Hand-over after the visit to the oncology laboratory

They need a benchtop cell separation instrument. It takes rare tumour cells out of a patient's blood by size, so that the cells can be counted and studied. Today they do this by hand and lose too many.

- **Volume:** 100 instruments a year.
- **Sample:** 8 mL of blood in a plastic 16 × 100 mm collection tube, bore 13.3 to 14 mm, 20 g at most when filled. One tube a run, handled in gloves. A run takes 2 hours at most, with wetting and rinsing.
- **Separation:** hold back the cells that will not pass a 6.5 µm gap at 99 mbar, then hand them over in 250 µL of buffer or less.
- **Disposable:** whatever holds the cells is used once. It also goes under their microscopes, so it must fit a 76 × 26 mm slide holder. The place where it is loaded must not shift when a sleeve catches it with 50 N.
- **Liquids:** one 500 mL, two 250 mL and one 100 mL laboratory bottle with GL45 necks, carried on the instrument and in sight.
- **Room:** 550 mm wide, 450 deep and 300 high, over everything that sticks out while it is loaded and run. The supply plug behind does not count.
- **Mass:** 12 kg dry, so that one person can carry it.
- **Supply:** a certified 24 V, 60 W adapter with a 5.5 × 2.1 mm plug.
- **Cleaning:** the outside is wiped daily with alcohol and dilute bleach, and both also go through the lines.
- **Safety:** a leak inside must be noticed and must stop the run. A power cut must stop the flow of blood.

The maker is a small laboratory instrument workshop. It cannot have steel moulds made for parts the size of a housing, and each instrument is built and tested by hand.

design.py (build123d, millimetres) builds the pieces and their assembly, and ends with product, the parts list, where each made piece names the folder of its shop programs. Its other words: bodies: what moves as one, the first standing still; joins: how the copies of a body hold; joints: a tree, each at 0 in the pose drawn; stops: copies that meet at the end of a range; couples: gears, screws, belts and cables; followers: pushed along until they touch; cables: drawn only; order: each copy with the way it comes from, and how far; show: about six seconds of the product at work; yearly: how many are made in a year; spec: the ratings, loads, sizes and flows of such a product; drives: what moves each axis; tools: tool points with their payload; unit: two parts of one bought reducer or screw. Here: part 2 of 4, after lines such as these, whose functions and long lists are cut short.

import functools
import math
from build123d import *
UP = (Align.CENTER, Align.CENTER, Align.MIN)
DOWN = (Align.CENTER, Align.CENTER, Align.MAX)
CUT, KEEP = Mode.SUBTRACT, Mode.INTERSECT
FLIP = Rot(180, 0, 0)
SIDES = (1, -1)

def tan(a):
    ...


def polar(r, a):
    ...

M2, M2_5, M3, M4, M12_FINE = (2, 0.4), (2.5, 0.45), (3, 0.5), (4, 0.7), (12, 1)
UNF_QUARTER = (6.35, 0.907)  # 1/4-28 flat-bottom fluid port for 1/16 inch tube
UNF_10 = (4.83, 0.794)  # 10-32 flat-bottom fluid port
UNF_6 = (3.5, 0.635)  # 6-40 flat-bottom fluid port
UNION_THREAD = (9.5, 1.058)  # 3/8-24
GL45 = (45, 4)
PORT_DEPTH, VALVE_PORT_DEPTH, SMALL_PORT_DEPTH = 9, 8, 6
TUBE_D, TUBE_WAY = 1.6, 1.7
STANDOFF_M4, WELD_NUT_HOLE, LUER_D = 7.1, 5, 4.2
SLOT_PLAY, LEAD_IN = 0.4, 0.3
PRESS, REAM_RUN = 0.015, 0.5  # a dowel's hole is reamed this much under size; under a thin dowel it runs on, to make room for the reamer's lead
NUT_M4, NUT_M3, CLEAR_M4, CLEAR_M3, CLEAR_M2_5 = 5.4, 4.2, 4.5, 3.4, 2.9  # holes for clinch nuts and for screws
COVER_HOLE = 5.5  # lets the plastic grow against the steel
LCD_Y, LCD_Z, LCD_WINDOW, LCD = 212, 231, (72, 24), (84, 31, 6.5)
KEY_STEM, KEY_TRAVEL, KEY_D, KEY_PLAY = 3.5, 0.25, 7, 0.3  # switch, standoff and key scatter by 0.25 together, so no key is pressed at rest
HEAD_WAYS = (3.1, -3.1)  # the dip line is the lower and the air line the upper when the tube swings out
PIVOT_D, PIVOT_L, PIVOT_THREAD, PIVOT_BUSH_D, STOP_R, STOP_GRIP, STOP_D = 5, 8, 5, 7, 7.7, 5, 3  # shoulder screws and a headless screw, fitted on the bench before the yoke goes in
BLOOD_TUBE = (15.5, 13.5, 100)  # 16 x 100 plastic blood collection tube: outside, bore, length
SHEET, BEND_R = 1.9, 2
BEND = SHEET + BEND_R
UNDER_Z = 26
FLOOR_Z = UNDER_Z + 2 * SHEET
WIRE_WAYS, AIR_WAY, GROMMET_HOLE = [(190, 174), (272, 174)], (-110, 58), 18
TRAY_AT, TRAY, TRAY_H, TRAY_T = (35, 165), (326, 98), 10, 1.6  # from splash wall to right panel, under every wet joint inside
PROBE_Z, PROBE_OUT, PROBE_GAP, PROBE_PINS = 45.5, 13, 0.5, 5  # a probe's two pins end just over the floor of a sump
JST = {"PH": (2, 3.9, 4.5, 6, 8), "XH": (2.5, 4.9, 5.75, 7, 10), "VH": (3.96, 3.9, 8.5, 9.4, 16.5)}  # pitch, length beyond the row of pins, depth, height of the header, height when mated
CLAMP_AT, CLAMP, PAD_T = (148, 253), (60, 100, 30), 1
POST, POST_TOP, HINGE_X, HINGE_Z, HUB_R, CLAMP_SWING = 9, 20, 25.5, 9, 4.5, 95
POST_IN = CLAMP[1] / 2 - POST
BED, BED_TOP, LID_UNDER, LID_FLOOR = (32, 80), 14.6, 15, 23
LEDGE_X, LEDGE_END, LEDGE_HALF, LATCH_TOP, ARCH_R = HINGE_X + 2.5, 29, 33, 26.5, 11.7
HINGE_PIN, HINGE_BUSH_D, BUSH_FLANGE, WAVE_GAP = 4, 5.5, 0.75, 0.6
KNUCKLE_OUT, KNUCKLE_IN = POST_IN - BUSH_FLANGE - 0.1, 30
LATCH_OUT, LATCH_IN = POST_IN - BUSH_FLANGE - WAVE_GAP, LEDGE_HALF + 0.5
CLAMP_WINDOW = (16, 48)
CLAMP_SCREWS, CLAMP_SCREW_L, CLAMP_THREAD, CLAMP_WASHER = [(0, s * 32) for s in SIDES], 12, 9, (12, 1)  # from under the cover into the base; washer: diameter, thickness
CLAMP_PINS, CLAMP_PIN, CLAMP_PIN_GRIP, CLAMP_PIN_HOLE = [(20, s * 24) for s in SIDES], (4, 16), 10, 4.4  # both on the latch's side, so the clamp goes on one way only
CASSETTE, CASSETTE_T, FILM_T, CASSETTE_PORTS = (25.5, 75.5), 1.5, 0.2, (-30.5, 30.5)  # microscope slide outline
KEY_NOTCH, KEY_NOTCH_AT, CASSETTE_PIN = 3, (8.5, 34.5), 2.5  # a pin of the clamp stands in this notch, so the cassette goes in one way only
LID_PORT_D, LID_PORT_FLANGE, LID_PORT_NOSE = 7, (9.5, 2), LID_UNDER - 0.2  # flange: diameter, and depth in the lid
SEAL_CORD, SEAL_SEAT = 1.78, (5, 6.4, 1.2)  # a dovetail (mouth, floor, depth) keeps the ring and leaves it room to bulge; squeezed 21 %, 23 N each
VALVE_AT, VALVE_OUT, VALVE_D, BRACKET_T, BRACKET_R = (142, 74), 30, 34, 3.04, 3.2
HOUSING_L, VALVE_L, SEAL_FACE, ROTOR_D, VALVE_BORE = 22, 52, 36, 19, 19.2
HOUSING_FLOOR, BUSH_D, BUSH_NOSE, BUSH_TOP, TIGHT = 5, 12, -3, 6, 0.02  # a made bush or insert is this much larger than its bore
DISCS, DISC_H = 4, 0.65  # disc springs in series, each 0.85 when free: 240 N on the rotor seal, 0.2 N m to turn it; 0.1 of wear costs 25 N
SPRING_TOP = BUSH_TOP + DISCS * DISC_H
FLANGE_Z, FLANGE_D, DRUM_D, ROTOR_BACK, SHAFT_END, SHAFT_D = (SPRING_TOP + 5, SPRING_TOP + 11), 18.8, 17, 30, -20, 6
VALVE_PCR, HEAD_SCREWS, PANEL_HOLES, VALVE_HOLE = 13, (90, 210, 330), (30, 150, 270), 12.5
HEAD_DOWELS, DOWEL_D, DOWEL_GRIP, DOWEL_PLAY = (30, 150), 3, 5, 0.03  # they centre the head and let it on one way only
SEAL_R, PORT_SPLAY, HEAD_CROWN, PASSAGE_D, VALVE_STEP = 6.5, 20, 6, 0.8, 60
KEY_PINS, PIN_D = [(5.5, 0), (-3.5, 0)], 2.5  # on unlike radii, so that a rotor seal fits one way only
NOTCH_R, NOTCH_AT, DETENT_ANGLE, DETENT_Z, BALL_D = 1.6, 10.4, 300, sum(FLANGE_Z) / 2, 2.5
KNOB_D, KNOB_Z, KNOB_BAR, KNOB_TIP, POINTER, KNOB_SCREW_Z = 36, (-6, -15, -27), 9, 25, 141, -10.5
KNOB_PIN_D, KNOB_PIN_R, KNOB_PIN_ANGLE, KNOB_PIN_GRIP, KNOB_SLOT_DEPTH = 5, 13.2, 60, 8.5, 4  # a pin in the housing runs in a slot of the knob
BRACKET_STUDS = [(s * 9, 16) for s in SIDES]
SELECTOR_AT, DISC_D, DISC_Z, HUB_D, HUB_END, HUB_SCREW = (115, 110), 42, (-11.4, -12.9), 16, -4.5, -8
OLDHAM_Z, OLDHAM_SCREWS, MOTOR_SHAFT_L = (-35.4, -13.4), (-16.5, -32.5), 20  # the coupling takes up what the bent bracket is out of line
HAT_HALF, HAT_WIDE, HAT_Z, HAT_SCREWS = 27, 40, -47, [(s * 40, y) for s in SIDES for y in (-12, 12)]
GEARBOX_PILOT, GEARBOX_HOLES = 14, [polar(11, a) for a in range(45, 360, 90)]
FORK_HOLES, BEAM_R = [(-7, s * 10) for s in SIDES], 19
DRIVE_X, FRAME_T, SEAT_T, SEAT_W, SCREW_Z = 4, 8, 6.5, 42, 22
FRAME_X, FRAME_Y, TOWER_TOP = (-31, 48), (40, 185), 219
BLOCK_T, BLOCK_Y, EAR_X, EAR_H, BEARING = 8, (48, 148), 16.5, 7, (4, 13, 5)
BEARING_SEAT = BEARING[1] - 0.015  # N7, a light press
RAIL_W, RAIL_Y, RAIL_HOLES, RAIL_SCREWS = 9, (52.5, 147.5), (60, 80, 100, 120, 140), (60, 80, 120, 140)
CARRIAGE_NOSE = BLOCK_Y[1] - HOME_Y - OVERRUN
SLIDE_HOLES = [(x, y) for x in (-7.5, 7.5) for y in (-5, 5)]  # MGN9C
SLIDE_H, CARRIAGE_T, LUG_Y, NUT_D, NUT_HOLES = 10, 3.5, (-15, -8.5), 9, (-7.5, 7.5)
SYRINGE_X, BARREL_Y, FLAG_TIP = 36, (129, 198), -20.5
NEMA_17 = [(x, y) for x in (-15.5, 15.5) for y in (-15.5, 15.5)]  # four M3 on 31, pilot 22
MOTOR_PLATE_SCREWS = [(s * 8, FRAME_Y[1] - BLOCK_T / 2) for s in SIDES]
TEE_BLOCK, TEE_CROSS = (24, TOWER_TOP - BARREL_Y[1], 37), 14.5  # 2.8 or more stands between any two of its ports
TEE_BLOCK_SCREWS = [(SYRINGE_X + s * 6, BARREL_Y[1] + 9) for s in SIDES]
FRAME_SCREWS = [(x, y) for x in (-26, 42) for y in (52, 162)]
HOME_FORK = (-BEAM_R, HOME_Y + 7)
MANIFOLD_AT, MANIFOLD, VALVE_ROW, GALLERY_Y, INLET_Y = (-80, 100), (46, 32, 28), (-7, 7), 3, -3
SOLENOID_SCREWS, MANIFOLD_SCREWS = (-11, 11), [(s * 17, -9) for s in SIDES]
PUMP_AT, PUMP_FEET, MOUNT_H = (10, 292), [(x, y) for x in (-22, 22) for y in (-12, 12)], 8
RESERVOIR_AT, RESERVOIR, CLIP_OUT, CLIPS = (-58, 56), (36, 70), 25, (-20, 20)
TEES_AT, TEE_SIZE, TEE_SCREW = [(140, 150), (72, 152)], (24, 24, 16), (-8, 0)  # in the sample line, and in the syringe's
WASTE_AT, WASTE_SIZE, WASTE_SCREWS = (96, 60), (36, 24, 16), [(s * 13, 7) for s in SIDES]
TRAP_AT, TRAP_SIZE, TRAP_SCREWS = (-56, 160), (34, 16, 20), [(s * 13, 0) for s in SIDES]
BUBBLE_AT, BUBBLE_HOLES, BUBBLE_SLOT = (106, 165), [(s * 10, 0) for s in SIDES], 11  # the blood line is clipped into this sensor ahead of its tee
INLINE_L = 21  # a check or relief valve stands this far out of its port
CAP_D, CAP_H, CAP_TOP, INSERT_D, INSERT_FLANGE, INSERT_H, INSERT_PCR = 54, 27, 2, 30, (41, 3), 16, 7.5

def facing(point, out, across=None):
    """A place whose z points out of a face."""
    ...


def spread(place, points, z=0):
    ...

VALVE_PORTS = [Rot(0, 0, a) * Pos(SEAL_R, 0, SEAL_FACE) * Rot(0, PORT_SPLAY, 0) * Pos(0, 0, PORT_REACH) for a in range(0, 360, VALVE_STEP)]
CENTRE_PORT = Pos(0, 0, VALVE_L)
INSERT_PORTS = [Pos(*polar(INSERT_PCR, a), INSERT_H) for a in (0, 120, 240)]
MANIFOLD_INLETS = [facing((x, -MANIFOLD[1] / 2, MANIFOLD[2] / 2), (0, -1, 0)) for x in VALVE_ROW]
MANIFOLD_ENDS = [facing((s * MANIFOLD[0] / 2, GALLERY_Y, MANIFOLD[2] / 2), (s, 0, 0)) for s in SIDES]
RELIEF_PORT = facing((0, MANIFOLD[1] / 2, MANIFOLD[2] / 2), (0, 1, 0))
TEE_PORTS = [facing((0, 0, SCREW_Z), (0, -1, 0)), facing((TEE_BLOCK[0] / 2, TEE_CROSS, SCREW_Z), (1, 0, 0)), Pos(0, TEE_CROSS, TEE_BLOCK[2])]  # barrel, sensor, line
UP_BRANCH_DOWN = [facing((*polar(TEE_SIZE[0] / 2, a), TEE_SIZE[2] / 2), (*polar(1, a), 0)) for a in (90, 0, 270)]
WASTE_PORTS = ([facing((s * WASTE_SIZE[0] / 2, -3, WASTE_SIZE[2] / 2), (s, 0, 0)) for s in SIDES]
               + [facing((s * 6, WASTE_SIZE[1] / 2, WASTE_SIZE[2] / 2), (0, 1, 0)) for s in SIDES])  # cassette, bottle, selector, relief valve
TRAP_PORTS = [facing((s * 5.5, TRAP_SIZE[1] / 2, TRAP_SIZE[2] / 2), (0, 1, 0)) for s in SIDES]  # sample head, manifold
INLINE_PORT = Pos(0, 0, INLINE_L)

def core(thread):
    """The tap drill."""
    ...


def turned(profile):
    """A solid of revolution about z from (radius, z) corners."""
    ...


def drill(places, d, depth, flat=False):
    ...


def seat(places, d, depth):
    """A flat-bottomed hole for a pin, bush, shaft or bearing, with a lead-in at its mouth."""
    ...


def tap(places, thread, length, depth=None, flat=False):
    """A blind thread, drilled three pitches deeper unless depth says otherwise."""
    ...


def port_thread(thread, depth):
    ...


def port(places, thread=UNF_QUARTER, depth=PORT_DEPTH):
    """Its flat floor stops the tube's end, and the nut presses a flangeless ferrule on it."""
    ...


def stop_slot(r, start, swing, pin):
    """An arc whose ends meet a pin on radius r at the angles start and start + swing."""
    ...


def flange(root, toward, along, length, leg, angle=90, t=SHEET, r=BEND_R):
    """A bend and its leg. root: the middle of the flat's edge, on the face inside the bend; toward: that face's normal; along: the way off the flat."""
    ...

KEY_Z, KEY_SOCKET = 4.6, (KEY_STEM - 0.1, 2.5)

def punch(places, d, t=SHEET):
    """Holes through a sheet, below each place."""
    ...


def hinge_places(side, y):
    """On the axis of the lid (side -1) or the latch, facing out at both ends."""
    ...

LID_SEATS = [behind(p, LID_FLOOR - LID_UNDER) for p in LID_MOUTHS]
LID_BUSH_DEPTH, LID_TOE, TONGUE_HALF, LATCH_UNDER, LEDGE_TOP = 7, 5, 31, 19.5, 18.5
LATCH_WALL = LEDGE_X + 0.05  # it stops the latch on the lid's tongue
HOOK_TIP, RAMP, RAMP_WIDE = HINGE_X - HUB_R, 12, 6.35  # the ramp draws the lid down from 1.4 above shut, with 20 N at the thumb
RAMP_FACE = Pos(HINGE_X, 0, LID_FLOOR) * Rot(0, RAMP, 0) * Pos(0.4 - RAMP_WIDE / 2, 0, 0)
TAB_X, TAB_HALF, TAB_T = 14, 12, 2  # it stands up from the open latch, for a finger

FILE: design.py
def make_clamp_lid():
    left, right, tongue = -CLAMP[0] / 2, CLAMP[0] / 2, HINGE_X - 6
    with BuildPart() as lid:
        with BuildSketch(Plane.XZ):
            Polygon((left, LID_UNDER), (tongue, LID_UNDER), (tongue, CLAMP[2]), (left, CLAMP[2]), align=None)
        extrude(amount=POST_IN, both=True)
        with BuildSketch(Plane.XY.offset(POST_TOP)):
            Rectangle(LEDGE_X, 2 * POST_IN, align=(Align.MIN, Align.CENTER))
            with Locations(*[(tongue, s * (POST_IN + TONGUE_HALF) / 2) for s in SIDES]):
                RectangleRounded(20, POST_IN - TONGUE_HALF, 2.5, align=(Align.MIN, Align.CENTER), mode=CUT)
        extrude(amount=LID_FLOOR - POST_TOP)
        for s in SIDES:
            end = Plane.XZ.offset(-s * POST_IN)
            with BuildSketch(end):
                Polygon((left, HINGE_Z), (left, CLAMP[2]), (right, CLAMP[2]), (right, POST_TOP), (tongue, POST_TOP), (tongue, LID_UNDER),
                        (-8, LID_UNDER), (-8, LID_TOE), (ARCH_R - HINGE_X, LID_TOE), (ARCH_R - HINGE_X, HINGE_Z), align=None)
            extrude(amount=-s * POST)
            with BuildSketch(Plane.XZ.offset(-s * KNUCKLE_OUT)):
                with Locations((-HINGE_X, HINGE_Z)):
                    Circle(ARCH_R)
            extrude(amount=-s * 12, mode=CUT)
            with BuildSketch(Plane.XZ.offset(-s * KNUCKLE_OUT)):
                with Locations((-HINGE_X, HINGE_Z)):
                    Circle(HUB_R)
                    Rectangle(2 * HUB_R, LID_UNDER - HINGE_Z, align=(Align.CENTER, Align.MIN))
            extrude(amount=s * (KNUCKLE_OUT - KNUCKLE_IN))
        with BuildSketch(Plane.XY.offset(LID_FLOOR)):
            with Locations((left + POST, 0)):
                RectangleRounded(70, 2 * POST_IN, 3.5, align=(Align.MIN, Align.CENTER))
        extrude(amount=10, mode=CUT)
        with BuildSketch():
            RectangleRounded(*CLAMP_WINDOW, 6)
        extrude(amount=CLAMP[2], mode=CUT)
        drill(LID_SEATS, LID_PORT_FLANGE[0] + 0.1, LID_PORT_FLANGE[1], flat=True)
        seat([p * Pos(0, 0, -LID_PORT_FLANGE[1]) for p in LID_SEATS], LID_PORT_D, LID_FLOOR - LID_UNDER)
        seat(hinge_places(-1, KNUCKLE_OUT), HINGE_BUSH_D, LID_BUSH_DEPTH)
    return lid.part


def lid_port_profile():
    r, (d, depth) = (LID_PORT_D + TIGHT) / 2, LID_PORT_FLANGE
    return [(r - LEAD_IN, LID_FLOOR), (r, LID_FLOOR - LEAD_IN), (r, LID_UNDER + depth), (d / 2, LID_UNDER + depth), (d / 2, LID_PORT_NOSE)]


def seal_seat_profile():
    mouth, floor, depth = SEAL_SEAT
    return [(mouth / 2, LID_PORT_NOSE), (floor / 2, LID_PORT_NOSE + depth), (0, LID_PORT_NOSE + depth)]


def make_lid_port():
    """It keeps blood off the aluminium, stops the line's end and holds the seal."""
    with BuildPart() as insert:
        add(turned([(0, LID_FLOOR), *lid_port_profile(), *seal_seat_profile()]))
        port([Pos(0, 0, LID_FLOOR)], UNF_6, SMALL_PORT_DEPTH)
        drill([Pos(0, 0, LID_FLOOR)], PASSAGE_D, LID_FLOOR - LID_PORT_NOSE)
    return insert.part


def make_latch():
    """A bail. Its hook bears 2.5 outside the pivot: it presses the lid 0.22 further on its way open, so the seals hold it against its stop."""
    right = HINGE_X + HUB_R
    with BuildPart() as latch:
        for x, under in ((HOOK_TIP, LID_FLOOR), (LATCH_WALL, LATCH_UNDER)):
            with BuildSketch(Plane.YZ.offset(x)):
                with Locations((0, LATCH_TOP)):
                    Rectangle(2 * LATCH_IN, LATCH_TOP - HINGE_Z, align=(Align.CENTER, Align.MAX))
                with Locations((0, under)):
                    RectangleRounded(2 * LATCH_IN, 30, 1.6, align=(Align.CENTER, Align.MAX), mode=CUT)
            extrude(amount=right - x)
        with Locations((TAB_X, 0, LATCH_TOP)):
            Box(HOOK_TIP - TAB_X, 2 * TAB_HALF, TAB_T, align=(Align.MIN, Align.CENTER, Align.MAX))
        with BuildSketch(Plane(RAMP_FACE)):
            SlotOverall(2 * LATCH_IN - 0.2, RAMP_WIDE, rotation=90)
        extrude(amount=-5, mode=CUT)
        for s in SIDES:
            with BuildSketch(Plane.XZ.offset(-s * LATCH_IN)):
                Polygon((HOOK_TIP, HINGE_Z), (right, HINGE_Z), (right, LATCH_TOP), (HOOK_TIP, LATCH_TOP), align=None)
                with Locations((HINGE_X, HINGE_Z)):
                    Circle(HUB_R)
            extrude(amount=s * (LATCH_IN - LATCH_OUT))
        seat(hinge_places(1, LATCH_OUT), HINGE_BUSH_D, LATCH_OUT - LATCH_IN + 0.1)
    return latch.part


def make_clamp_pad():
    with BuildPart() as pad:
        with BuildSketch():
            RectangleRounded(CLAMP[0] + 2, CLAMP[1] - 2, 3)
            with Locations(*CLAMP_SCREWS, *[(s * x, y) for s in SIDES for x, y in CLAMP_PINS]):  # it fits either way round, and seals the cover's holes against spills
                Circle(COVER_HOLE / 2, mode=CUT)
        extrude(amount=PAD_T)
    return pad.part


RIDGE_PITCH, RIDGE_HALF, RIDGE_RUNS, RIB_W = 1.5, 19, 11, 0.3
CHAMBER_HALF = RIDGE_PITCH * (RIDGE_RUNS - 1) / 2
CELL_GAP, RISERS, TREADS = 0.0065, (0.01, 0.01, 0.02, 0.02, 0.02, 0.02), (0.2, 0.32, 0.42, 0.5, 0.56, 0.6)  # from the top step down; a tread is the ridge's width at that step
CHANNELS = [(RIDGE_PITCH * (k + 0.5) - CHAMBER_HALF, (-1) ** k) for k in range(RIDGE_RUNS - 1)]  # x, and the end at which each is closed


MOAT, MOAT_DEPTH = (2.4, 3.2), 0.3  # a groove round the chamber, from and to this far outside it
ISLAND, ISLAND_Y = (5.5, 3.6), 25  # holds the film up between each port and the ridge
CORNER_POCKETS, CORNER_POCKET = [(x, y) for x in (-9.5, 9.5) for y in (-34.5, 34.5) if x < 0 or y < 0], 2.8


def cassette_outline():
    with BuildSketch() as outline:
        RectangleRounded(*CASSETTE, 2.5)
        with Locations((KEY_NOTCH_AT[0], KEY_NOTCH_AT[1] + 3)):
            SlotCenterToCenter(6, KEY_NOTCH, rotation=90, mode=CUT)
    return outline.sketch


def cassette_blank():
    with BuildPart() as blank:
        extrude(cassette_outline(), amount=CASSETTE_T, dir=(0, 0, 1), taper=1)
    return blank.part


def ridge(width):
    """It snakes from wall to wall, and so parts the inlet from the outlet."""
    with BuildSketch() as snake:
        with GridLocations(RIDGE_PITCH, 0, RIDGE_RUNS, 1):
            Rectangle(width, 2 * RIDGE_HALF)
        for x, end in CHANNELS:
            with BuildLine(mode=Mode.PRIVATE):
                bend = CenterArc((x, end * RIDGE_HALF), RIDGE_PITCH / 2, 90 - 90 * end, 180)
            SlotArc(bend, width)
    return snake.sketch


def make_cassette_body():
    """Its chamber faces down. Blood climbs the ridge's steps and passes the last gap; a rib in each channel is bonded to the film and holds that gap."""
    tip, shoulder = CASSETTE_PORTS[1] + 3, RIDGE_HALF + 3
    with BuildSketch() as plan:
        Polygon((0, -tip), (CHAMBER_HALF, -shoulder), (CHAMBER_HALF, shoulder), (0, tip), (-CHAMBER_HALF, shoulder), (-CHAMBER_HALF, -shoulder), align=None)
        fillet(plan.vertices(), 2)
    with BuildSketch() as chamber:
        add(plan.sketch)
        with Locations(*[(x, -1.2 * end) for x, end in CHANNELS]):
            SlotCenterToCenter(2 * RIDGE_HALF + 1.4, RIB_W, rotation=90, mode=CUT)
        with Locations(*[(0, s * ISLAND_Y) for s in SIDES]):
            SlotOverall(*ISLAND, rotation=90, mode=CUT)
    with BuildPart() as body:
        add(cassette_blank())
        for out, taper, mode in ((MOAT[1], 5, CUT), (MOAT[0], -5, Mode.ADD)):
            with BuildSketch():
                offset(plan.sketch, amount=out)
            extrude(amount=MOAT_DEPTH, taper=taper, mode=mode)
        with BuildSketch():
            with Locations(*CORNER_POCKETS):
                Rectangle(CORNER_POCKET, CORNER_POCKET)
        extrude(amount=MOAT_DEPTH, taper=5, mode=CUT)
        extrude(chamber.sketch, amount=CELL_GAP, dir=(0, 0, 1), mode=CUT)
        for step, width in enumerate(TREADS, 1):
            with BuildSketch():
                add(chamber.sketch)
                add(ridge(width), mode=CUT)
            extrude(amount=CELL_GAP + sum(RISERS[:step]), dir=(0, 0, 1), mode=CUT)
        with Locations(*[(0, y, 0) for y in CASSETTE_PORTS]):
            Hole(0.5)
    return body.part


def make_cassette_cover():
    with BuildPart() as film:
        extrude(cassette_outline(), amount=FILM_T, dir=(0, 0, 1))
    return film.part


# ---------------------------------------------------------------- rotary valves
def around(angles, z, r=VALVE_PCR):
    return [Pos(*polar(r, a), z) for a in angles]


def radial(angle, r, z):
    return Rot(0, 0, angle) * Pos(r, 0, z) * Rot(0, 90, 0)


EDGE, PANEL_THREAD = 0.4, 6
# The head's screws go in from the port side and pass between the tube nuts: head, ring and rotor seal come off with the lines on and the housing mounted
HEAD_SINK_D, HEAD_SCREW_Z, HEAD_THREAD = 5, 42, 6.5


def from_below(places):
    return [p * FLIP for p in places]


def housing_bore():
    return [(VALVE_BORE / 2 + EDGE, HOUSING_L), (VALVE_BORE / 2, HOUSING_L - EDGE), (VALVE_BORE / 2, HOUSING_FLOOR),
            (BUSH_D / 2 + LEAD_IN, HOUSING_FLOOR), (BUSH_D / 2, HOUSING_FLOOR - LEAD_IN), (BUSH_D / 2, 0)]


def make_valve_housing():
    r = VALVE_D / 2
    with BuildPart() as housing:
        add(turned([(r - EDGE, 0), (r, EDGE), (r, HOUSING_L - EDGE), (r - EDGE, HOUSING_L), *housing_bore()]))
        tap(around(HEAD_SCREWS, HOUSING_L), M2_5, HEAD_THREAD)
        tap(from_below(around(PANEL_HOLES, 0)), M3, PANEL_THREAD)
        seat(from_below(around([KNOB_PIN_ANGLE], 0, KNOB_PIN_R)), KNOB_PIN_D - PRESS, KNOB_PIN_GRIP)
        seat(around(HEAD_DOWELS, HOUSING_L), DOWEL_D - PRESS, DOWEL_GRIP + REAM_RUN)
        drill([radial(DETENT_ANGLE, r, DETENT_Z)], M4[0], r - VALVE_BORE / 2 + 0.5, flat=True)
    return housing.part


def stator_ring_bore():
    return [(VALVE_BORE / 2 + EDGE, HOUSING_L), (VALVE_BORE / 2, HOUSING_L + EDGE), (VALVE_BORE / 2, SEAL_FACE)]


def make_stator_ring():
    """It stands between housing and head, so that the head's seal face is open and can be lapped."""
    with BuildPart() as spacer:
        add(turned([*stator_ring_bore(), (VALVE_D / 2, SEAL_FACE), (VALVE_D / 2, HOUSING_L)]))
        drill(from_below(around(HEAD_SCREWS, HOUSING_L)), CLEAR_M2_5, SEAL_FACE - HOUSING_L)
        seat(from_below(around(HEAD_DOWELS, HOUSING_L)), DOWEL_D + DOWEL_PLAY, SEAL_FACE - HOUSING_L)
    return spacer.part


def valve_head_profile():
    r = VALVE_D / 2
    return [(r, SEAL_FACE), (r, VALVE_L - (r - HEAD_CROWN) * tan(PORT_SPLAY)), (HEAD_CROWN, VALVE_L)]


def valve_head(ports):
    with BuildPart() as head:
        add(turned([(0, SEAL_FACE), *valve_head_profile(), (0, VALVE_L)]))
        drill(around(HEAD_SCREWS, VALVE_L), CLEAR_M2_5, VALVE_L - SEAL_FACE)
        drill(around(HEAD_SCREWS, VALVE_L), HEAD_SINK_D, VALVE_L - HEAD_SCREW_Z, flat=True)
        seat(from_below(around(HEAD_DOWELS, SEAL_FACE)), DOWEL_D + DOWEL_PLAY, DOWEL_GRIP + 1)
        port(ports, UNF_10, VALVE_PORT_DEPTH)
        drill(ports, PASSAGE_D, VALVE_L - SEAL_FACE + 0.2)
    return head.part


def make_harvest_head():
    return valve_head(VALVE_PORTS)


def make_selector_head():
    return valve_head(VALVE_PORTS + [CENTRE_PORT])


GROOVE_DEPTH, HARVEST_GROOVES, ROTOR_EDGE, KEY_HOLE, KEY_GRIP = 0.5, (60, 180, 300), 0.6, (PIN_D + 0.05, 3.2), 3


def rotor_seal(grooves):
    with BuildPart() as rotor:
        with Locations((0, 0, SEAL_FACE)):
            Cylinder(ROTOR_D / 2, SEAL_FACE - ROTOR_BACK, align=DOWN)
        chamfer(rotor.edges().sort_by(Axis.Z)[-1], ROTOR_EDGE)
        drill(from_below(spread(Pos(), KEY_PINS, ROTOR_BACK)), *KEY_HOLE)
        with BuildSketch(Plane.XY.offset(SEAL_FACE)):
            add(grooves)
        extrude(amount=-GROOVE_DEPTH, mode=CUT)
    return rotor.part


def make_harvest_rotor():
    with BuildSketch() as grooves:
        for start in HARVEST_GROOVES:
            with BuildLine(mode=Mode.PRIVATE):
                path = CenterArc((0, 0), SEAL_R, start, VALVE_STEP)
            SlotArc(path, PASSAGE_D)
    return rotor_seal(grooves.sketch)


def make_selector_rotor():
    with BuildSketch() as groove:
        with Locations((SEAL_R / 2, 0)):
            SlotCenterToCenter(SEAL_R, PASSAGE_D)
    return rotor_seal(groove.sketch)


def shaft_profile():
    r = SHAFT_D / 2 - 0.02
    return [(0, SHAFT_END), (r - 0.5, SHAFT_END), (r, SHAFT_END + 0.5), (r, FLANGE_Z[0]), (FLANGE_D / 2, FLANGE_Z[0]), (FLANGE_D / 2, FLANGE_Z[1]),
            (DRUM_D / 2, FLANGE_Z[1]), (DRUM_D / 2, ROTOR_BACK), (0, ROTOR_BACK)]


SHAFT_FLAT, FLAT_END = 2.5, -5


def make_valve_shaft():
    with BuildPart() as shaft:
        add(turned(shaft_profile()))
        with Locations((0, -SHAFT_FLAT, FLAT_END)):
            Box(10, 5, 20, align=(Align.CENTER, Align.MAX, Align.MAX), mode=CUT)
        with Locations(*around(range(0, 360, VALVE_STEP), FLANGE_Z[1], NOTCH_AT)):
            Cylinder(NOTCH_R, FLANGE_Z[1] - FLANGE_Z[0], align=DOWN, mode=CUT)
        seat(spread(Pos(), KEY_PINS, ROTOR_BACK), PIN_D - PRESS, KEY_GRIP + REAM_RUN)
    return shaft.part


def bush_profile():
    r = (BUSH_D + TIGHT) / 2
    return [(r - 0.6, BUSH_NOSE), (r - 0.1, BUSH_NOSE + 0.5), (r - 0.1, 0), (r, 0.5), (r, HOUSING_FLOOR), (r + 1, HOUSING_FLOOR), (r + 1, BUSH_TOP)]


def make_valve_bush():
    """The springs bear on its flange, so the lengths of the pieces set the seal's load, and nothing is adjusted."""
    with BuildPart() as bush:
        add(turned([(SHAFT_D / 2, BUSH_NOSE), *bush_profile(), (SHAFT_D / 2 + LEAD_IN, BUSH_TOP), (SHAFT_D / 2, BUSH_TOP - LEAD_IN)]))
    return bush.part


KNOB_COVE, KNOB_BORE = 4.76, KNOB_Z[0] - SHAFT_END + 1


def make_knob():
    back, skirt, top = KNOB_Z
    with BuildPart() as knob:
        with BuildSketch(Plane.XY.offset(back)) as outline:
            Circle(KNOB_D / 2)
            Polygon((0, -KNOB_BAR / 2), (KNOB_TIP - 4, -KNOB_BAR / 2), (KNOB_TIP, -2.5), (KNOB_TIP, 2.5), (KNOB_TIP - 4, KNOB_BAR / 2), (0, KNOB_BAR / 2), align=None, rotation=POINTER)
            fillet(outline.vertices().filter_by(lambda v: abs(Vector(v.X, v.Y).length - KNOB_D / 2) < 0.01 and v.X < 0), 3.3)
        extrude(amount=top - back)
        with BuildSketch(Plane.YZ.rotated((0, 0, POINTER))):
            with Locations(*[(s * (KNOB_BAR / 2 + 15), skirt - 15) for s in SIDES]):
                RectangleRounded(30, 30, KNOB_COVE)
        extrude(amount=30, both=True, mode=CUT)
        seat([Pos(0, 0, back)], SHAFT_D, KNOB_BORE)
        with BuildSketch(Plane.XY.offset(back)):
            add(stop_slot(KNOB_PIN_R, KNOB_PIN_ANGLE, VALVE_STEP, KNOB_PIN_D))
        extrude(amount=-KNOB_SLOT_DEPTH, mode=CUT)
        drill([radial(270, KNOB_D / 2, KNOB_SCREW_Z)], M4[0], KNOB_D / 2 - 1, flat=True)
    return knob.part


def make_valve_bracket():
    t, r = BRACKET_T, BRACKET_R
    root = t + r - VALVE_OUT
    with BuildPart() as bracket:
        with BuildSketch() as face:
            with Locations((root, 0)):
                Rectangle(VALVE_D / 2 - root, VALVE_D, align=(Align.MIN, Align.CENTER))
            fillet(face.vertices().group_by(Axis.X)[-1], 6)
            Circle(VALVE_HOLE / 2, mode=CUT)
            with Locations(*around(PANEL_HOLES, 0)):
                Circle(CLEAR_M3 / 2, mode=CUT)
            with Locations(*around([KNOB_PIN_ANGLE], 0, KNOB_PIN_R)):
                Circle((KNOB_PIN_D + SLOT_PLAY) / 2, mode=CUT)
        extrude(amount=-t)
        add(flange((root, 0, 0), (0, 0, 1), (-1, 0, 0), VALVE_D, 21, t=t, r=r))
        punch([facing((-VALVE_OUT, y, z), (-1, 0, 0)) for y, z in BRACKET_STUDS], M4[0], t)
    return bracket.part


def index_profile():
    return [(HUB_D / 2 - 0.5, HUB_END), (HUB_D / 2, HUB_END - 0.5), (HUB_D / 2, DISC_Z[0]), (DISC_D / 2, DISC_Z[0]), (DISC_D / 2, DISC_Z[1])]


def make_index_hub():  # a slot for each port of the selector; the wide one marks the first
    with BuildPart() as hub:
        add(turned([(0, HUB_END), *index_profile(), (0, DISC_Z[1])]))
        seat([Pos(0, 0, HUB_END)], SHAFT_D, HUB_END - DISC_Z[1])
        with BuildSketch(Plane.XY.offset(DISC_Z[0])):
            for a in range(90, 450, VALVE_STEP):
                with Locations(polar(DISC_D / 2, a)):
                    SlotCenterToCenter(6, 4 if a == 90 else 2.5, rotation=a)
        extrude(amount=DISC_Z[1] - DISC_Z[0], mode=CUT)
        drill([radial(270, HUB_D / 2, HUB_SCREW)], M4[0], HUB_D / 2 - 1, flat=True)
    return hub.part


def make_motor_bracket():
    half, leg = HAT_HALF - BEND_R, -HAT_Z - SHEET - BEND_R - BEND
    with BuildPart() as hat:
        with BuildSketch(Plane.XY.offset(HAT_Z)):
            Rectangle(2 * half, HAT_WIDE)
            Circle(GEARBOX_PILOT / 2 + 0.1, mode=CUT)
            with Locations(*GEARBOX_HOLES):
                Circle(CLEAR_M3 / 2, mode=CUT)
        extrude(amount=-SHEET)
        for s in SIDES:
            add(flange((s * half, 0, HAT_Z), (0, 0, 1), (s, 0, 0), HAT_WIDE, leg))
            add(flange((s * (HAT_HALF + SHEET), 0, -SHEET - BEND), (s, 0, 0), (0, 0, 1), HAT_WIDE, 15))
        punch(spread(Pos(), HAT_SCREWS, -SHEET), CLEAR_M3)
    return hat.part


# ---------------------------------------------------------------- syringe drive and manifold
BLOCK_SCREWS = [(s * EAR_X, y) for y in (BLOCK_Y[0] - BLOCK_T / 2, BLOCK_Y[1] + BLOCK_T / 2) for s in SIDES]
HOME_FORK_SCREWS = [(HOME_FORK[0] + x, HOME_FORK[1] + y) for x, y in FORK_HOLES]


FRAME_THREADS = [(0, y) for y in RAIL_SCREWS] + BLOCK_SCREWS + HOME_FORK_SCREWS
EAR_HOLES = [facing((s * EAR_X, SCREW_Z, -BLOCK_T / 2), (0, 1, 0)) for s in SIDES]
MOTOR_FEET = [facing((x, SCREW_Z, -BLOCK_T / 2), (0, 1, 0)) for x, _ in MOTOR_PLATE_SCREWS]
LAND, BLOCK_BORE, MOTOR_PILOT, FOOT_THREAD, LUG_H = FRAME_T - SEAT_T, 10, 22.05, 6.5, 20

def make_drive_frame():
    (left, right), (low, high) = FRAME_X, FRAME_Y
    tower = SYRINGE_X - TEE_BLOCK[0] / 2
    with BuildPart() as frame:
        with BuildSketch(Plane.XY.offset(LAND)) as outline:
            Polygon((left, low), (right, low), (right, TOWER_TOP), (tower, TOWER_TOP), (tower, high), (left, high), align=None)
            fillet(outline.vertices().filter_by(lambda v: abs(v.X - tower) + abs(v.Y - high) < 0.01), 5)
        extrude(amount=-FRAME_T)
        with BuildSketch():  # the rail's groove and the seats of bearing blocks and motor plate are cut in line
            with Locations((-RAIL_W / 2, 0)):  # the rail is pressed against this wall while it is screwed down
                Rectangle(RAIL_W + 0.15, 500, align=(Align.MIN, Align.CENTER))
            for y, end in ((BLOCK_Y[0] + 4, Align.MAX), (BLOCK_Y[1] - 4, Align.MIN)):
                with Locations((0, y)):
                    RectangleRounded(SEAT_W + 0.05, 60, 3.3, align=(Align.CENTER, end))
        extrude(amount=LAND, mode=CUT)
        for points, d in ((FRAME_THREADS, M3[0]), (FRAME_SCREWS, M4[0]), (MOTOR_PLATE_SCREWS + TEE_BLOCK_SCREWS, CLEAR_M3)):
            punch(spread(Pos(), points, LAND), d, FRAME_T)
    return frame.part


def make_bearing_block():
    """About the lead screw, its seat open to +z, its foot toward +y."""
    with BuildPart() as block:
        with BuildSketch() as outline:
            Circle(11)
            Rectangle(22, SCREW_Z, align=(Align.CENTER, Align.MIN))
            with Locations((0, SCREW_Z)):
                Rectangle(SEAT_W, EAR_H, align=(Align.CENTER, Align.MAX))
            fillet(outline.vertices().filter_by(lambda v: abs(abs(v.X) - 11) + abs(v.Y - SCREW_Z + EAR_H) < 0.01), 2.5)
        extrude(amount=-BLOCK_T)
        seat([Pos()], BEARING_SEAT, BEARING[2])
        drill([Pos()], BLOCK_BORE, BLOCK_T)
        drill(EAR_HOLES, CLEAR_M3, EAR_H)
    return block.part


def make_motor_plate():
    with BuildPart() as plate:
        with BuildSketch():
            with Locations((0, SCREW_Z)):
                Rectangle(SEAT_W, 43, align=(Align.CENTER, Align.MAX))
            with Locations(*NEMA_17):
                Circle(CLEAR_M3 / 2, mode=CUT)
        extrude(amount=-BLOCK_T)
        seat([Pos()], MOTOR_PILOT, BLOCK_T)
        tap(MOTOR_FEET, M3, FOOT_THREAD)
    return plate.part


def on_lug(*xs):
    return [facing((x, LUG_Y[0], SCREW_Z), (0, -1, 0)) for x in xs]


def make_carriage():
    low, high = LUG_Y
    with BuildPart() as carriage:
        with BuildSketch(Plane.XY.offset(SLIDE_H)) as outline:
            Polygon((-13, low), (SYRINGE_X + 6, low), (SYRINGE_X + 6, high), (13, high), (13, CARRIAGE_NOSE), (-13, CARRIAGE_NOSE),
                    (-13, 10), (FLAG_TIP, 10), (FLAG_TIP, 4), (-13, 4), align=None)
            fillet(outline.vertices().filter_by(lambda v: (round(v.X), round(v.Y * 2)) in ((13, 2 * high), (-13, 8), (-13, 20))), 3.5)
            with Locations(*SLIDE_HOLES):
                Circle(CLEAR_M3 / 2, mode=CUT)
        extrude(amount=CARRIAGE_T)
        with Locations((-13, low, SLIDE_H)):
            Box(SYRINGE_X + 19, high - low, LUG_H, align=Align.MIN)
        for xs, d in (([0], NUT_D + 0.1), (NUT_HOLES, M3[0]), ([SYRINGE_X], CLEAR_M3)):
            punch(on_lug(*xs), d, high - low)
    return carriage.part


WAY_D, GALLERY_D, SOLENOID_THREAD, BLOCK_THREAD = 1.5, 3.2, 6, 9.5
TEE_WAYS = list(zip(TEE_PORTS, (TEE_CROSS, TEE_BLOCK[0] / 2, TEE_BLOCK[2] - SCREW_Z)))
TEE_FEET = from_below([Pos(x - SYRINGE_X, y - BARREL_Y[1], LAND) for x, y in TEE_BLOCK_SCREWS])
MANIFOLD_WAYS = [(MANIFOLD_ENDS, GALLERY_D, MANIFOLD[0] / 2 + 0.2), (MANIFOLD_INLETS, WAY_D, MANIFOLD[1] / 2 + INLET_Y), ([RELIEF_PORT], WAY_D, MANIFOLD[1] / 2 - GALLERY_Y),
                 ([Pos(x, y, MANIFOLD[2]) for x in VALVE_ROW for y in (GALLERY_Y, INLET_Y)], WAY_D, MANIFOLD[2] / 2)]  # mouths, diameter, depth
SOLENOID_HOLES = [Pos(x, y, MANIFOLD[2]) for x in VALVE_ROW for y in SOLENOID_SCREWS]


def make_syringe_block():
    """The liquid turns from the barrel's way into the line's; the sensor stands 3 from that corner."""
    with BuildPart() as block:
        with Locations((0, 0, LAND)):
            Box(*TEE_BLOCK[:2], TEE_BLOCK[2] - LAND, align=(Align.CENTER, Align.MIN, Align.MIN))
        port(TEE_PORTS)
        for place, depth in TEE_WAYS:
            drill([place], WAY_D, depth)
        tap(TEE_FEET, M3, BLOCK_THREAD)
    return block.part


def make_manifold():
    with BuildPart() as block:
        Box(*MANIFOLD, align=UP)
        port(MANIFOLD_INLETS + MANIFOLD_ENDS + [RELIEF_PORT])
        for mouths, d, depth in MANIFOLD_WAYS:
            drill(mouths, d, depth)
        tap(SOLENOID_HOLES, M2, SOLENOID_THREAD)
        tap(from_below(spread(Pos(), MANIFOLD_SCREWS)), M4, BLOCK_THREAD)
    return block.part


def insert_profile():
    r, (d, t) = INSERT_D / 2, INSERT_FLANGE
    return [(0, 0), (d / 2, 0), (d / 2, t), (r, t), (r, INSERT_H - 0.6), (r - 0.6, INSERT_H), (0, INSERT_H)]


def make_cap_insert():
    with BuildPart() as insert:
        add(turned(insert_profile()))
        port(INSERT_PORTS)
        drill(INSERT_PORTS, TUBE_WAY, INSERT_H)
    return insert.part


# ---------------------------------------------------------------- standard parts
def ring(outside, bore, low, high):
    return turned([(bore / 2, low), (outside / 2, low), (outside / 2, high), (bore / 2, high)])


def stack(*steps, bore=0):
    """Cylinders on one another: the first z, then (diameter, next z) for each."""
    z, profile = steps[0], [(bore / 2, steps[0])]
    for d, top in steps[1:]:
        profile += [(d / 2, z), (d / 2, top)]
        z = top
    return turned(profile + [(bore / 2, z)])


def socket_screw(profile, top, key, depth):
    with BuildPart() as screw:
        add(turned(profile))
        with BuildSketch(Plane.XY.offset(top)):
            RegularPolygon(key / 2, 6, major_radius=False)
        extrude(amount=-depth, mode=CUT)
    return screw.part


def shank(d, length):
    return [(0, -length), (0.38 * d, -length), (d / 2, 0.12 * d - length), (d / 2, 0)]


def make_button_screw(d, length):
    return socket_screw(shank(d, length) + [(0.95 * d, 0), (0.95 * d, 0.08 * d), (0.86 * d, 0.22 * d), (0.66 * d, 0.41 * d), (0.39 * d, 0.55 * d), (0, 0.55 * d)], 0.55 * d, {3: 2, 4: 2.5}[d], 0.33 * d)


def make_washer_screw(d, length, washer):
    """Its captive washer bears on z = 0; drawn as one solid"""
    across, t = washer
    with BuildPart() as screw:
        Cylinder(across / 2, t, align=UP)
        add(Pos(0, 0, t) * make_button_screw(d, length))
    return screw.part


def make_cap_screw(d, length):
    r, key = {2: (1.9, 1.5), 2.5: (2.25, 2), 3: (2.75, 2.5)}[d]
    return socket_screw(shank(d, length) + [(r, 0), (r, 0.9 * d), (r - 0.08 * d, d), (0, d)], d, key, 0.5 * d)


def make_set_screw(d, length):
    return socket_screw(shank(d, length) + [(0, 0)], 0, d / 2, d / 2 - 0.1)


def make_shoulder_screw():
    """Its shoulder bears on z = 0."""
    return socket_screw(shank(M4[0], PIVOT_THREAD) + [(PIVOT_D / 2 - 0.01, 0), (PIVOT_D / 2 - 0.01, PIVOT_L), (4.5, PIVOT_L), (4.5, PIVOT_L + 3.2), (4.2, PIVOT_L + 3.5), (0, PIVOT_L + 3.5)], PIVOT_L + 3.5, 2.5, 2)


def make_headless_screw():
    """Its thread lies below z = 0, its plain shank above."""
    with BuildPart() as screw:
        add(turned(shank(STOP_D, STOP_GRIP) + [(STOP_D / 2, STOP_GRIP), (0, STOP_GRIP)]))
        with Locations((0, 0, STOP_GRIP)):
            Box(STOP_D, 0.4, 1, align=DOWN, mode=CUT)
    return screw.part


def make_clinch_nut(d):
    return stack(-0.9, *{3: ((NUT_M3, 0), (6.3, 1.5)), 4: ((NUT_M4, 0), (7.9, 2))}[d], bore=d)


def make_weld_nut():
    with BuildPart() as nut:
        Box(7, 7, 3.5, align=UP)
        Hole(M4[0] / 2)
    return nut.part


def make_stud(d, length):
    return turned([(0, 0), (d / 2, 0), (d / 2, length - 0.12 * d), (0.38 * d, length), (0, length)])


def make_lock_nut():
    with BuildPart() as nut:
        with BuildSketch():
            RegularPolygon(3.5, 6, major_radius=False)
        extrude(amount=3.2)
        add(turned([(0, 3.2), (3.3, 3.2), (2.8, 5), (0, 5)]))
        Hole(M4[0] / 2)
    return nut.part


def make_standoff(length, d=3, barrel=NUT_M3):
    return ring(barrel, d, 0, length)


def make_dowel(d, length):
    c = d / 10
    return turned([(0, 0), (d / 2 - c, 0), (d / 2, c), (d / 2, length - c), (d / 2 - c, length), (0, length)])


def make_wave_washer(d):
    """Its waves press across a gap of 0.6; drawn flat"""
    return ring(*{4: (9, 4.3), 5: (9, 5.3)}[d], 0, 0.5)


def make_o_ring(bore, cord):
    with BuildPart() as seal:
        Torus((bore + cord) / 2, cord / 2)
    return seal.part


def make_plain_bush(bore, outside, length, rim, thick):
    r, inside = outside / 2, bore / 2 + 0.025
    return turned([(inside, -length), (r - LEAD_IN, -length), (r, LEAD_IN - length), (r, 0), (rim / 2, 0), (rim / 2, thick), (inside, thick)])


def make_bearing_outer():
    r, wide = BEARING[1] / 2, BEARING[2]
    return turned([(3.65, 0), (r - 0.2, 0), (r, 0.2), (r, wide - 0.2), (r - 0.2, wide), (3.65, wide)])


def make_bearing_inner():
    return ring(6.9, BEARING[0], 0, BEARING[2])


def make_thrust_seat():
    return stack(SPRING_TOP, (14, SPRING_TOP + 1.5), (13, FLANGE_Z[0] - 1.5), bore=6.2)


def make_thrust_race():
    return ring(13.8, 6, FLANGE_Z[0] - 1.5, FLANGE_Z[0])


def make_disc_spring():
    """As it sits, pressed 0.2 flatter than free; its rim lies on z = 0."""
    return turned([(6.25, 0), (6.25, 0.5), (3.7, DISC_H), (3.1, DISC_H), (3.1, DISC_H - 0.5), (5.65, 0)])


PLUNGER_L, BALL_AT = 7, NOTCH_AT - NOTCH_R + BALL_D / 2


def make_ball_plunger():
    with BuildPart() as case:
        add(socket_screw([(0, -PLUNGER_L), (2, -PLUNGER_L), (2, 0), (0, 0)], 0, 2, 1.5))
        drill([Pos(0, 0, -PLUNGER_L) * FLIP], BALL_D + 0.1, 4.5, flat=True)
    return case.part


def make_detent_ball():
    with BuildPart() as ball:
        Sphere(BALL_D / 2)
    return ball.part


def make_foot():
    return turned([(2.2, 0), (11.5, 0), (9.7, 1 - UNDER_Z), (8.7, -UNDER_Z), (5, -UNDER_Z), (4.5, -6), (2.2, -6)])


def make_grommet():
    return stack(-SHEET - 1.5, (22, -SHEET), (GROMMET_HOLE, 0), (22, 1.5), bore=13)


# ---------------------------------------------------------------- bottles and fluid fittings
def make_bottle(d, shoulder, neck, rim):
    """Drawn empty"""
    r, wall = d / 2, 2.5
    with BuildPart() as bottle:
        with BuildSketch(Plane.XZ) as side:
            Polygon((0, 0), (r, 0), (r, shoulder), (21, neck), (21, rim - 16), (GL45[0] / 2, rim - 16), (GL45[0] / 2, rim - 2), (20.5, rim - 2), (20.5, rim),
                    (16.5, rim), (16.5, neck), (r - wall, shoulder - 1), (r - wall, 4), (0, 4), align=None)
            for x, y, radius in ((r, 0, 7), (r, shoulder, 6), (r - wall, shoulder - 1, 4), (r - wall, 4, 3)):
                fillet(side.vertices().sort_by_distance((x, y, 0))[0], radius)
        revolve(axis=Axis.Z)
    return bottle.part


def make_cap():
    r = CAP_D / 2
    with BuildPart() as cap:
        add(turned([(INSERT_D / 2 + 0.25, 0), (r - 0.8, 0), (r, -0.8), (r, -CAP_H), (GL45[0] / 2, -CAP_H), (GL45[0] / 2, -CAP_TOP), (INSERT_D / 2 + 0.25, -CAP_TOP)]))
        with PolarLocations(r + 2.6, 12):
            Cylinder(4.5, CAP_H - 3, align=DOWN, mode=CUT)
    return cap.part


def fitting(thread, depth, body, bore=TUBE_WAY):
    """A threaded stem with its ferrule below z = 0, and what stands on it."""
    return stack(-depth, (core(thread) - 0.4, -stem(thread, depth)), (thread[0], body[0]), *body[1:], bore=bore)


def stem(thread, depth):
    return round(port_thread(thread, depth) - 1.5 * thread[1] - 0.05, 1)


def make_tube_nut(thread, depth, d, neck, top, bore=TUBE_WAY):
    with BuildPart() as nut:
        add(fitting(thread, depth, (neck, (d, top)), bore))
        chamfer(nut.edges().group_by(Axis.Z)[-1].sort_by(SortBy.LENGTH)[-1], d / 14)
        with Locations((0, 0, neck)):
            with PolarLocations(d * 0.54, 10):
                Cylinder(d / 11, top, align=UP, mode=CUT)
    return nut.part


TUBE_NUT, CAP_NUT = (UNF_QUARTER, PORT_DEPTH, 9, 1, 12), (UNF_QUARTER, PORT_DEPTH, 11.5, 3, 13)
VALVE_NUT, SMALL_NUT = (UNF_10, VALVE_PORT_DEPTH, 8, 1.5, 11), (UNF_6, SMALL_PORT_DEPTH, 5.5, 1, 6.5)
UNION_Z, LUER_TOP, FILTER_TOP, BARB_TOP = (6, -14), 13, 16, 11
LUER_SEAT = LUER_D - 0.08  # 6 % Luer tapers, pushed home; drawn straight


def make_dip_nut():
    with BuildPart() as nut:
        add(fitting(UNF_6, SMALL_PORT_DEPTH, (0.5,)))
        with BuildSketch(Plane.XY.offset(0.5)):
            RegularPolygon(2, 6, major_radius=False, rotation=30)
            Circle(TUBE_WAY / 2, mode=CUT)
        extrude(amount=2.5)
    return nut.part


def make_port_plug():
    with BuildPart() as plug:
        add(fitting(UNF_QUARTER, PORT_DEPTH, (0.5,), 0))
        with Locations((0, 0, 0.5)):
            Box(8, 1, 1.2, align=DOWN, mode=CUT)
    return plug.part


def make_luer_adapter():
    with BuildPart() as adapter:
        add(fitting(UNF_QUARTER, PORT_DEPTH, (0.5, (7.5, 4), (9, 7), (7, LUER_TOP - 1.2), (8, LUER_TOP))))
        drill([Pos(0, 0, LUER_TOP)], LUER_SEAT, 7, flat=True)
    return adapter.part


def make_vent_filter():
    return turned([(1, -6), (LUER_D / 2, -6), (LUER_D / 2, 0), (2.6, 0), (2.6, 3), (5, 3.5), (12, 4.5), (12, 7), (5, 8), (3.4, 8.5), (3.4, FILTER_TOP - 1.2), (4, FILTER_TOP - 1.2),
                   (4, FILTER_TOP), (LUER_SEAT / 2, FILTER_TOP), (LUER_SEAT / 2, 9), (1, 9)])


def make_hose_barb():
    return stack(-6, (LUER_D, 0), (8, 3), (3.2, BARB_TOP - 3), (4, BARB_TOP), bore=2)


UNION_PORTS = [Pos(0, 0, UNION_Z[0]), Pos(0, 0, UNION_Z[1]) * FLIP]


def make_union():
    with BuildPart() as union:
        add(stack(UNION_Z[1], (UNION_THREAD[0], 0), (11.5, UNION_Z[0]), bore=1))
        port(UNION_PORTS)
    return union.part


def make_back_nut():
    with BuildPart() as nut:
        with BuildSketch():
            RegularPolygon(6.35, 6, major_radius=False)
            Circle(UNION_THREAD[0] / 2, mode=CUT)
        extrude(amount=4)
    return nut.part


def make_tee():
    with BuildPart() as tee:
        Box(*TEE_SIZE, align=UP)
        port(UP_BRANCH_DOWN)
        drill(UP_BRANCH_DOWN, 0.5, TEE_SIZE[0] / 2)
        drill([Pos(*TEE_SCREW, TEE_SIZE[2])], CLEAR_M3, TEE_SIZE[2])
    return tee.part


def make_waste_block():
    with BuildPart() as block:
        Box(*WASTE_SIZE, align=UP)
        port(WASTE_PORTS)
        drill(WASTE_PORTS[:1], 1, WASTE_SIZE[0] - PORT_DEPTH)
        drill(WASTE_PORTS[2:], 1, WASTE_SIZE[1] / 2 + 3)
        drill(spread(Pos(), WASTE_SCREWS, WASTE_SIZE[2]), CLEAR_M3, WASTE_SIZE[2])
    return block.part


def make_inline_valve():
    """Its poppet and spring are left out"""
    with BuildPart() as valve:
        add(fitting(UNF_QUARTER, PORT_DEPTH, (0.5, (11, INLINE_L)), 1))
        port([INLINE_PORT])
    return valve.part


def make_trap():
    """Head and bowl are drawn as one piece, without the membrane"""
    bowl = facing((0, -TRAP_SIZE[1] / 2, TRAP_SIZE[2] / 2), (0, -1, 0))
    with BuildPart() as trap:
        Box(*TRAP_SIZE, align=UP)
        with Locations(bowl):
            Cylinder(9, 30, align=UP)
            Cylinder(7.5, 28.5, align=UP, mode=CUT)
        port(TRAP_PORTS)
        drill(TRAP_PORTS, 1.5, TRAP_SIZE[1] + 1)
        drill(spread(Pos(), TRAP_SCREWS, TRAP_SIZE[2]), CLEAR_M3, TRAP_SIZE[2])
        drill(spread(Pos(), TRAP_SCREWS, TRAP_SIZE[2]), 6, TRAP_SIZE[2] - TEE_SIZE[2], flat=True)
    return trap.part


def make_leak_probe():
    with BuildPart() as probe:
        Box(16, 10, TEE_SIZE[2], align=UP)
        with Locations(*[facing((s * PROBE_PINS / 2, -2, PROBE_OUT), (0, -1, 0)) for s in SIDES]):
            Cylinder(0.75, PROBE_Z - 2 - FLOOR_Z - 0.1 - TRAY_T - PROBE_GAP, align=UP)
        drill([Pos(0, 0, TEE_SIZE[2])], CLEAR_M3, TEE_SIZE[2])
    return probe.part


def make_bubble_sensor():
    with BuildPart() as sensor:
        with BuildSketch():
            RectangleRounded(27, 10, 2)
            with Locations(*BUBBLE_HOLES):
                Circle(1.6, mode=CUT)
        extrude(amount=3)
        Box(12, 10, BUBBLE_SLOT + 4, align=UP)
        with BuildSketch(Plane.YZ):
            with Locations((0, BUBBLE_SLOT + 3)):
                SlotCenterToCenter(6, TUBE_WAY, rotation=90)
        extrude(amount=7, both=True, mode=CUT)
    return sensor.part


def make_blood_tube():
    outside, bore, length = BLOOD_TUBE
    with BuildPart() as tube:
        for d, mode in ((outside, Mode.ADD), (bore, CUT)):
            Cylinder(d / 2, length - outside / 2, align=DOWN, mode=mode)
            with Locations((0, 0, outside / 2 - length)):
                Sphere(d / 2, mode=mode)
    return tube.part


def make_blood():
    outside, bore, length = BLOOD_TUBE
    with BuildPart() as blood:
        with Locations((0, 0, outside / 2 - length)):
            Cylinder(bore / 2 - 0.02, 56, align=UP)
            Sphere(bore / 2 - 0.02)
        with Locations((0, HEAD_WAYS[0], -length)):
            Cylinder(1, 70, align=UP, mode=CUT)
    return blood.part


def make_pressure_sensor():
    return fitting(UNF_QUARTER, PORT_DEPTH, (0.5, (11, 6), (10, 17)), 0)


def make_relief_valve():
    return fitting(UNF_QUARTER, PORT_DEPTH, (0.5, (11, 5), (9, 18), (6, 21)), 1.5)


def make_solenoid_valve():
    with BuildPart() as valve:
        Box(10, 28, 4, align=UP)
        Box(10, 16, 34, align=UP)
        drill([Pos(0, y, 4) for y in SOLENOID_SCREWS], 2.3, 4)
        drill([Pos(0, y, 0) * FLIP for y in (GALLERY_Y, INLET_Y)], 1.5, 3)
    return valve.part


PUMP_BARB = (16, -7, 38)


def make_air_pump():
    with BuildPart() as pump:
        with BuildSketch():
            RectangleRounded(54, 34, 3)
        extrude(amount=30)
        with Locations(facing((-27, 0, 16), (-1, 0, 0))):
            Cylinder(13.5, 32, align=UP)
        with Locations(*[(PUMP_BARB[0], s * PUMP_BARB[1], 30) for s in SIDES]):
            add(ring(4, 2, 0, PUMP_BARB[2] - 30))
        drill([p * FLIP for p in spread(Pos(), PUMP_FEET)], 3, 7, flat=True)
    return pump.part


def make_pump_mount():
    with BuildPart() as mount:
        add(stack(0, (8, MOUNT_H), (3, MOUNT_H + 5)))
        drill([FLIP], 3, 5, flat=True)
    return mount.part


RESERVOIR_PORTS = [Pos(0, 0, RESERVOIR[1] / 2 + 8), FLIP * Pos(0, 0, RESERVOIR[1] / 2 + 8)]


def make_reservoir():
    d, half = RESERVOIR[0], RESERVOIR[1] / 2
    with BuildPart() as vessel:
        add(stack(-half - 8, (12, -half), (d, half), (12, half + 8), bore=2))
        Cylinder(d / 2 - 1.5, 2 * half - 6, mode=CUT)
        port(RESERVOIR_PORTS)
    return vessel.part


def make_reservoir_clip():
    r = RESERVOIR[0] / 2
    with BuildPart() as clip:
        with BuildSketch(Plane.YZ):
            Rectangle(16, 10, align=(Align.CENTER, Align.MIN))
            with Locations((0, CLIP_OUT)):
                Circle(r + 2)
                Circle(r, mode=CUT)
                Rectangle(31, 30, align=(Align.CENTER, Align.MIN), mode=CUT)
        extrude(amount=6, both=True)
        drill([Pos(0, 0, 9)], 6.5, 6, flat=True)
        drill([Pos(0, 0, 3)], CLEAR_M3, 3)
    return clip.part


# ---------------------------------------------------------------- drives
def make_syringe_barrel():
    length = BARREL_Y[1] - BARREL_Y[0]
    with BuildPart() as barrel:
        add(stack(-length, (10, 5 - length), (9, -8), (10, -0.3), (UNF_QUARTER[0], stem(UNF_QUARTER, PORT_DEPTH)), (5, PORT_DEPTH), bore=1))
        drill([Pos(0, 0, -length) * FLIP], 4.65, length - 0.6, flat=True)
    return barrel.part


def make_syringe_plunger():
    with BuildPart() as plunger:
        add(stack(0, (8, 5), (3, 69), (4.6, 73)))
        drill([FLIP], 3, 4.5, flat=True)
    return plunger.part


def make_rail():
    with BuildPart() as rail:
        with Locations((0, RAIL_Y[0], 0)):
            Box(RAIL_W, RAIL_Y[1] - RAIL_Y[0], 6.5, align=(Align.CENTER, Align.MIN, Align.MIN))
        with Locations(*[(0, y, 6.5) for y in RAIL_HOLES]):
            CounterBoreHole(1.75, 3, 3.5)
    return rail.part


def make_rail_block():
    with BuildPart() as block:
        with Locations((0, 0, 2)):
            Box(20, 28.9, SLIDE_H - 2, align=UP)
        Box(9.1, 30, 6.55, align=UP, mode=CUT)
        drill(spread(Pos(), SLIDE_HOLES, SLIDE_H), 3, 3, flat=True)
    return block.part


COUPLING_Y, COUPLING_FLATS = (157, 175), [(160.5, 1.5), (171.5, 2)]  # where each set screw bears: along, and from the axis


def make_lead_screw():
    """Its thread is drawn as a cylinder"""
    z, flat = COUPLING_FLATS[0]
    with BuildPart() as screw:
        add(stack(BLOCK_Y[0] - BEARING[2], (BEARING[0], BLOCK_Y[0]), (6, BLOCK_Y[1]), (BEARING[0], z + 3.5)))
        with Locations((0, -flat, z)):
            Box(10, 5, 9, align=(Align.CENTER, Align.MAX, Align.CENTER), mode=CUT)
    return screw.part


def make_lead_nut():
    with BuildPart() as nut:
        add(stack(-3.5, (21, 0), (NUT_D, 20), bore=6.05))
        drill([Pos(x, 0, 0) for x in NUT_HOLES], CLEAR_M3, 3.5)
    return nut.part


def make_coupling():
    low, high = COUPLING_Y
    with BuildPart() as coupling:
        add(ring(16, BEARING[0], low, high))
        drill([Pos(0, 0, high)], 5, 10.5, flat=True)
        drill([radial(270, 8, z) for z, _ in COUPLING_FLATS], 3, 7, flat=True)
        for z in (-1.5, 0, 1.5):
            add(ring(17, 11, (low + high) / 2 + z - 0.25, (low + high) / 2 + z + 0.25), mode=CUT)
    return coupling.part


def make_oldham_coupling():
    """Its two hubs and the sliding disc between them are drawn as one piece"""
    low, high = OLDHAM_Z
    with BuildPart() as coupling:
        add(stack(low, (16, low + 8), (15, high - 8), (16, high), bore=SHAFT_D))
        drill([radial(270, 8, z) for z in OLDHAM_SCREWS], 3, 7, flat=True)
    return coupling.part


def square_motor(size, length, top):
    with BuildPart() as case:
        with BuildSketch(Plane.XY.offset(top)) as face:
            Rectangle(size, size)
            chamfer(face.vertices(), size / 10)
        extrude(amount=-length)
    return case.part


def make_stepper():
    with BuildPart() as motor:
        add(square_motor(42, 34, 0))
        Cylinder(11, 2, align=UP)
        drill([Pos(0, 0, 2)], 5.1, 14, flat=True)
        drill(spread(Pos(), NEMA_17), 3, 4.5, flat=True)
    return motor.part


def make_stepper_shaft():
    with BuildPart() as shaft:
        add(stack(-12, (5, MOTOR_SHAFT_L)))
        with Locations((0, COUPLING_FLATS[1][1], 4)):
            Box(10, 5, 20, align=(Align.CENTER, Align.MIN, Align.MIN), mode=CUT)
    return shaft.part


def make_gear_motor():
    with BuildPart() as motor:
        add(stack(-31, (28, 0), (GEARBOX_PILOT, 1.8)))
        add(square_motor(28, 32, -31))
        drill([Pos(0, 0, 1.8)], 6.1, 13.8, flat=True)
        drill(spread(Pos(), GEARBOX_HOLES), 3, 6, flat=True)
    return motor.part


def make_gear_motor_shaft():
    with BuildPart() as shaft:
        add(stack(-12, (SHAFT_D - 0.02, MOTOR_SHAFT_L)))
        with Locations((0, -SHAFT_FLAT, 4)):
            Box(10, 5, 20, align=(Align.CENTER, Align.MAX, Align.MIN), mode=CUT)
    return shaft.part


def make_light_fork():
    with BuildPart() as fork:
        with BuildSketch(Plane.XZ):
            Polygon((-11, 0), (-3, 0), (-3, 4), (2, 4), (2, 7.5), (-3, 7.5), (-3, 13.5), (2, 13.5), (2, 17), (-11, 17), align=None)
        extrude(amount=4, both=True)
        with BuildSketch():
            with Locations((-7, 0)):
                SlotCenterToCenter(20, 7.9, rotation=90)
            with Locations(*FORK_HOLES):
                Circle(1.6, mode=CUT)
        extrude(amount=3)
    return fork.part


# ---------------------------------------------------------------- electric parts
def make_plug(series, poles):
    """A keyed header and its plug as one piece, without their pins"""
    pitch, ends, depth, header, mated = JST[series]
    wide = (poles - 1) * pitch + ends
    with BuildPart() as plug:
        with Locations((0, -0.5, 0)):
            Box(wide, depth, header, align=UP)
            Box(wide - 1.6, depth - 1.6, mated, align=UP)
            with Locations((0, depth / 2, header)):
                Box(wide - 4, 1.2, 4, align=DOWN, mode=CUT)
    return plug.part


def make_lcd():
    """Its row of pins is left off"""
    with BuildPart() as lcd:
        Box(*LCD, align=UP)
        with Locations((0, 0, LCD[2])):
            Box(*LCD_WINDOW, 0.5, align=UP)
    return lcd.part


PLUNGER_Z = (1.6, 3)


def make_key_switch():
    with BuildPart() as switch:
        Box(6, 6, 3.6, align=UP)
        add(stack(PLUNGER_Z[0] - KEY_TRAVEL, (4.7, PLUNGER_Z[1]), (KEY_STEM + 0.1, 4)), mode=CUT)
    return switch.part


def make_key_plunger():
    return stack(PLUNGER_Z[0], (4.6, PLUNGER_Z[1]), (KEY_STEM, KEY_Z + KEY_SOCKET[1]))


def make_lamp():
    with BuildPart() as lamp:
        add(turned([(0, 0), (1.9, 0), (1.9, 1), (1.5, 1), (1.5, 3.66), (1.3, 4.4), (0.75, 4.96), (0, 5.16)]))
        with Locations(*[(s * 1.25, 0, 0) for s in SIDES]):
            Box(0.5, 0.5, 4, align=DOWN)
    return lamp.part


def make_jack():
    with BuildPart() as jack:
        add(stack(-13, (6.5, -8), (8, 0), (10, 2)))
        add(ring(5.6, 2, -7, 2), mode=CUT)
    return jack.part


def make_panel_nut(d):
    with BuildPart() as nut:
        with BuildSketch():
            RegularPolygon({8: 6.5, 12: 9}[d], 6, major_radius=False)
            Circle(d / 2, mode=CUT)
        extrude(amount={8: 4, 12: 6}[d])
    return nut.part


def make_fuse_holder():
    with BuildPart() as holder:
        add(stack(-30, (3, -25), (10, -10), (12, 0), (15, 2), (11, 5)))
        with Locations((0, 0, 5)):
            Box(8, 1.2, 1.5, align=DOWN, mode=CUT)
    return holder.part
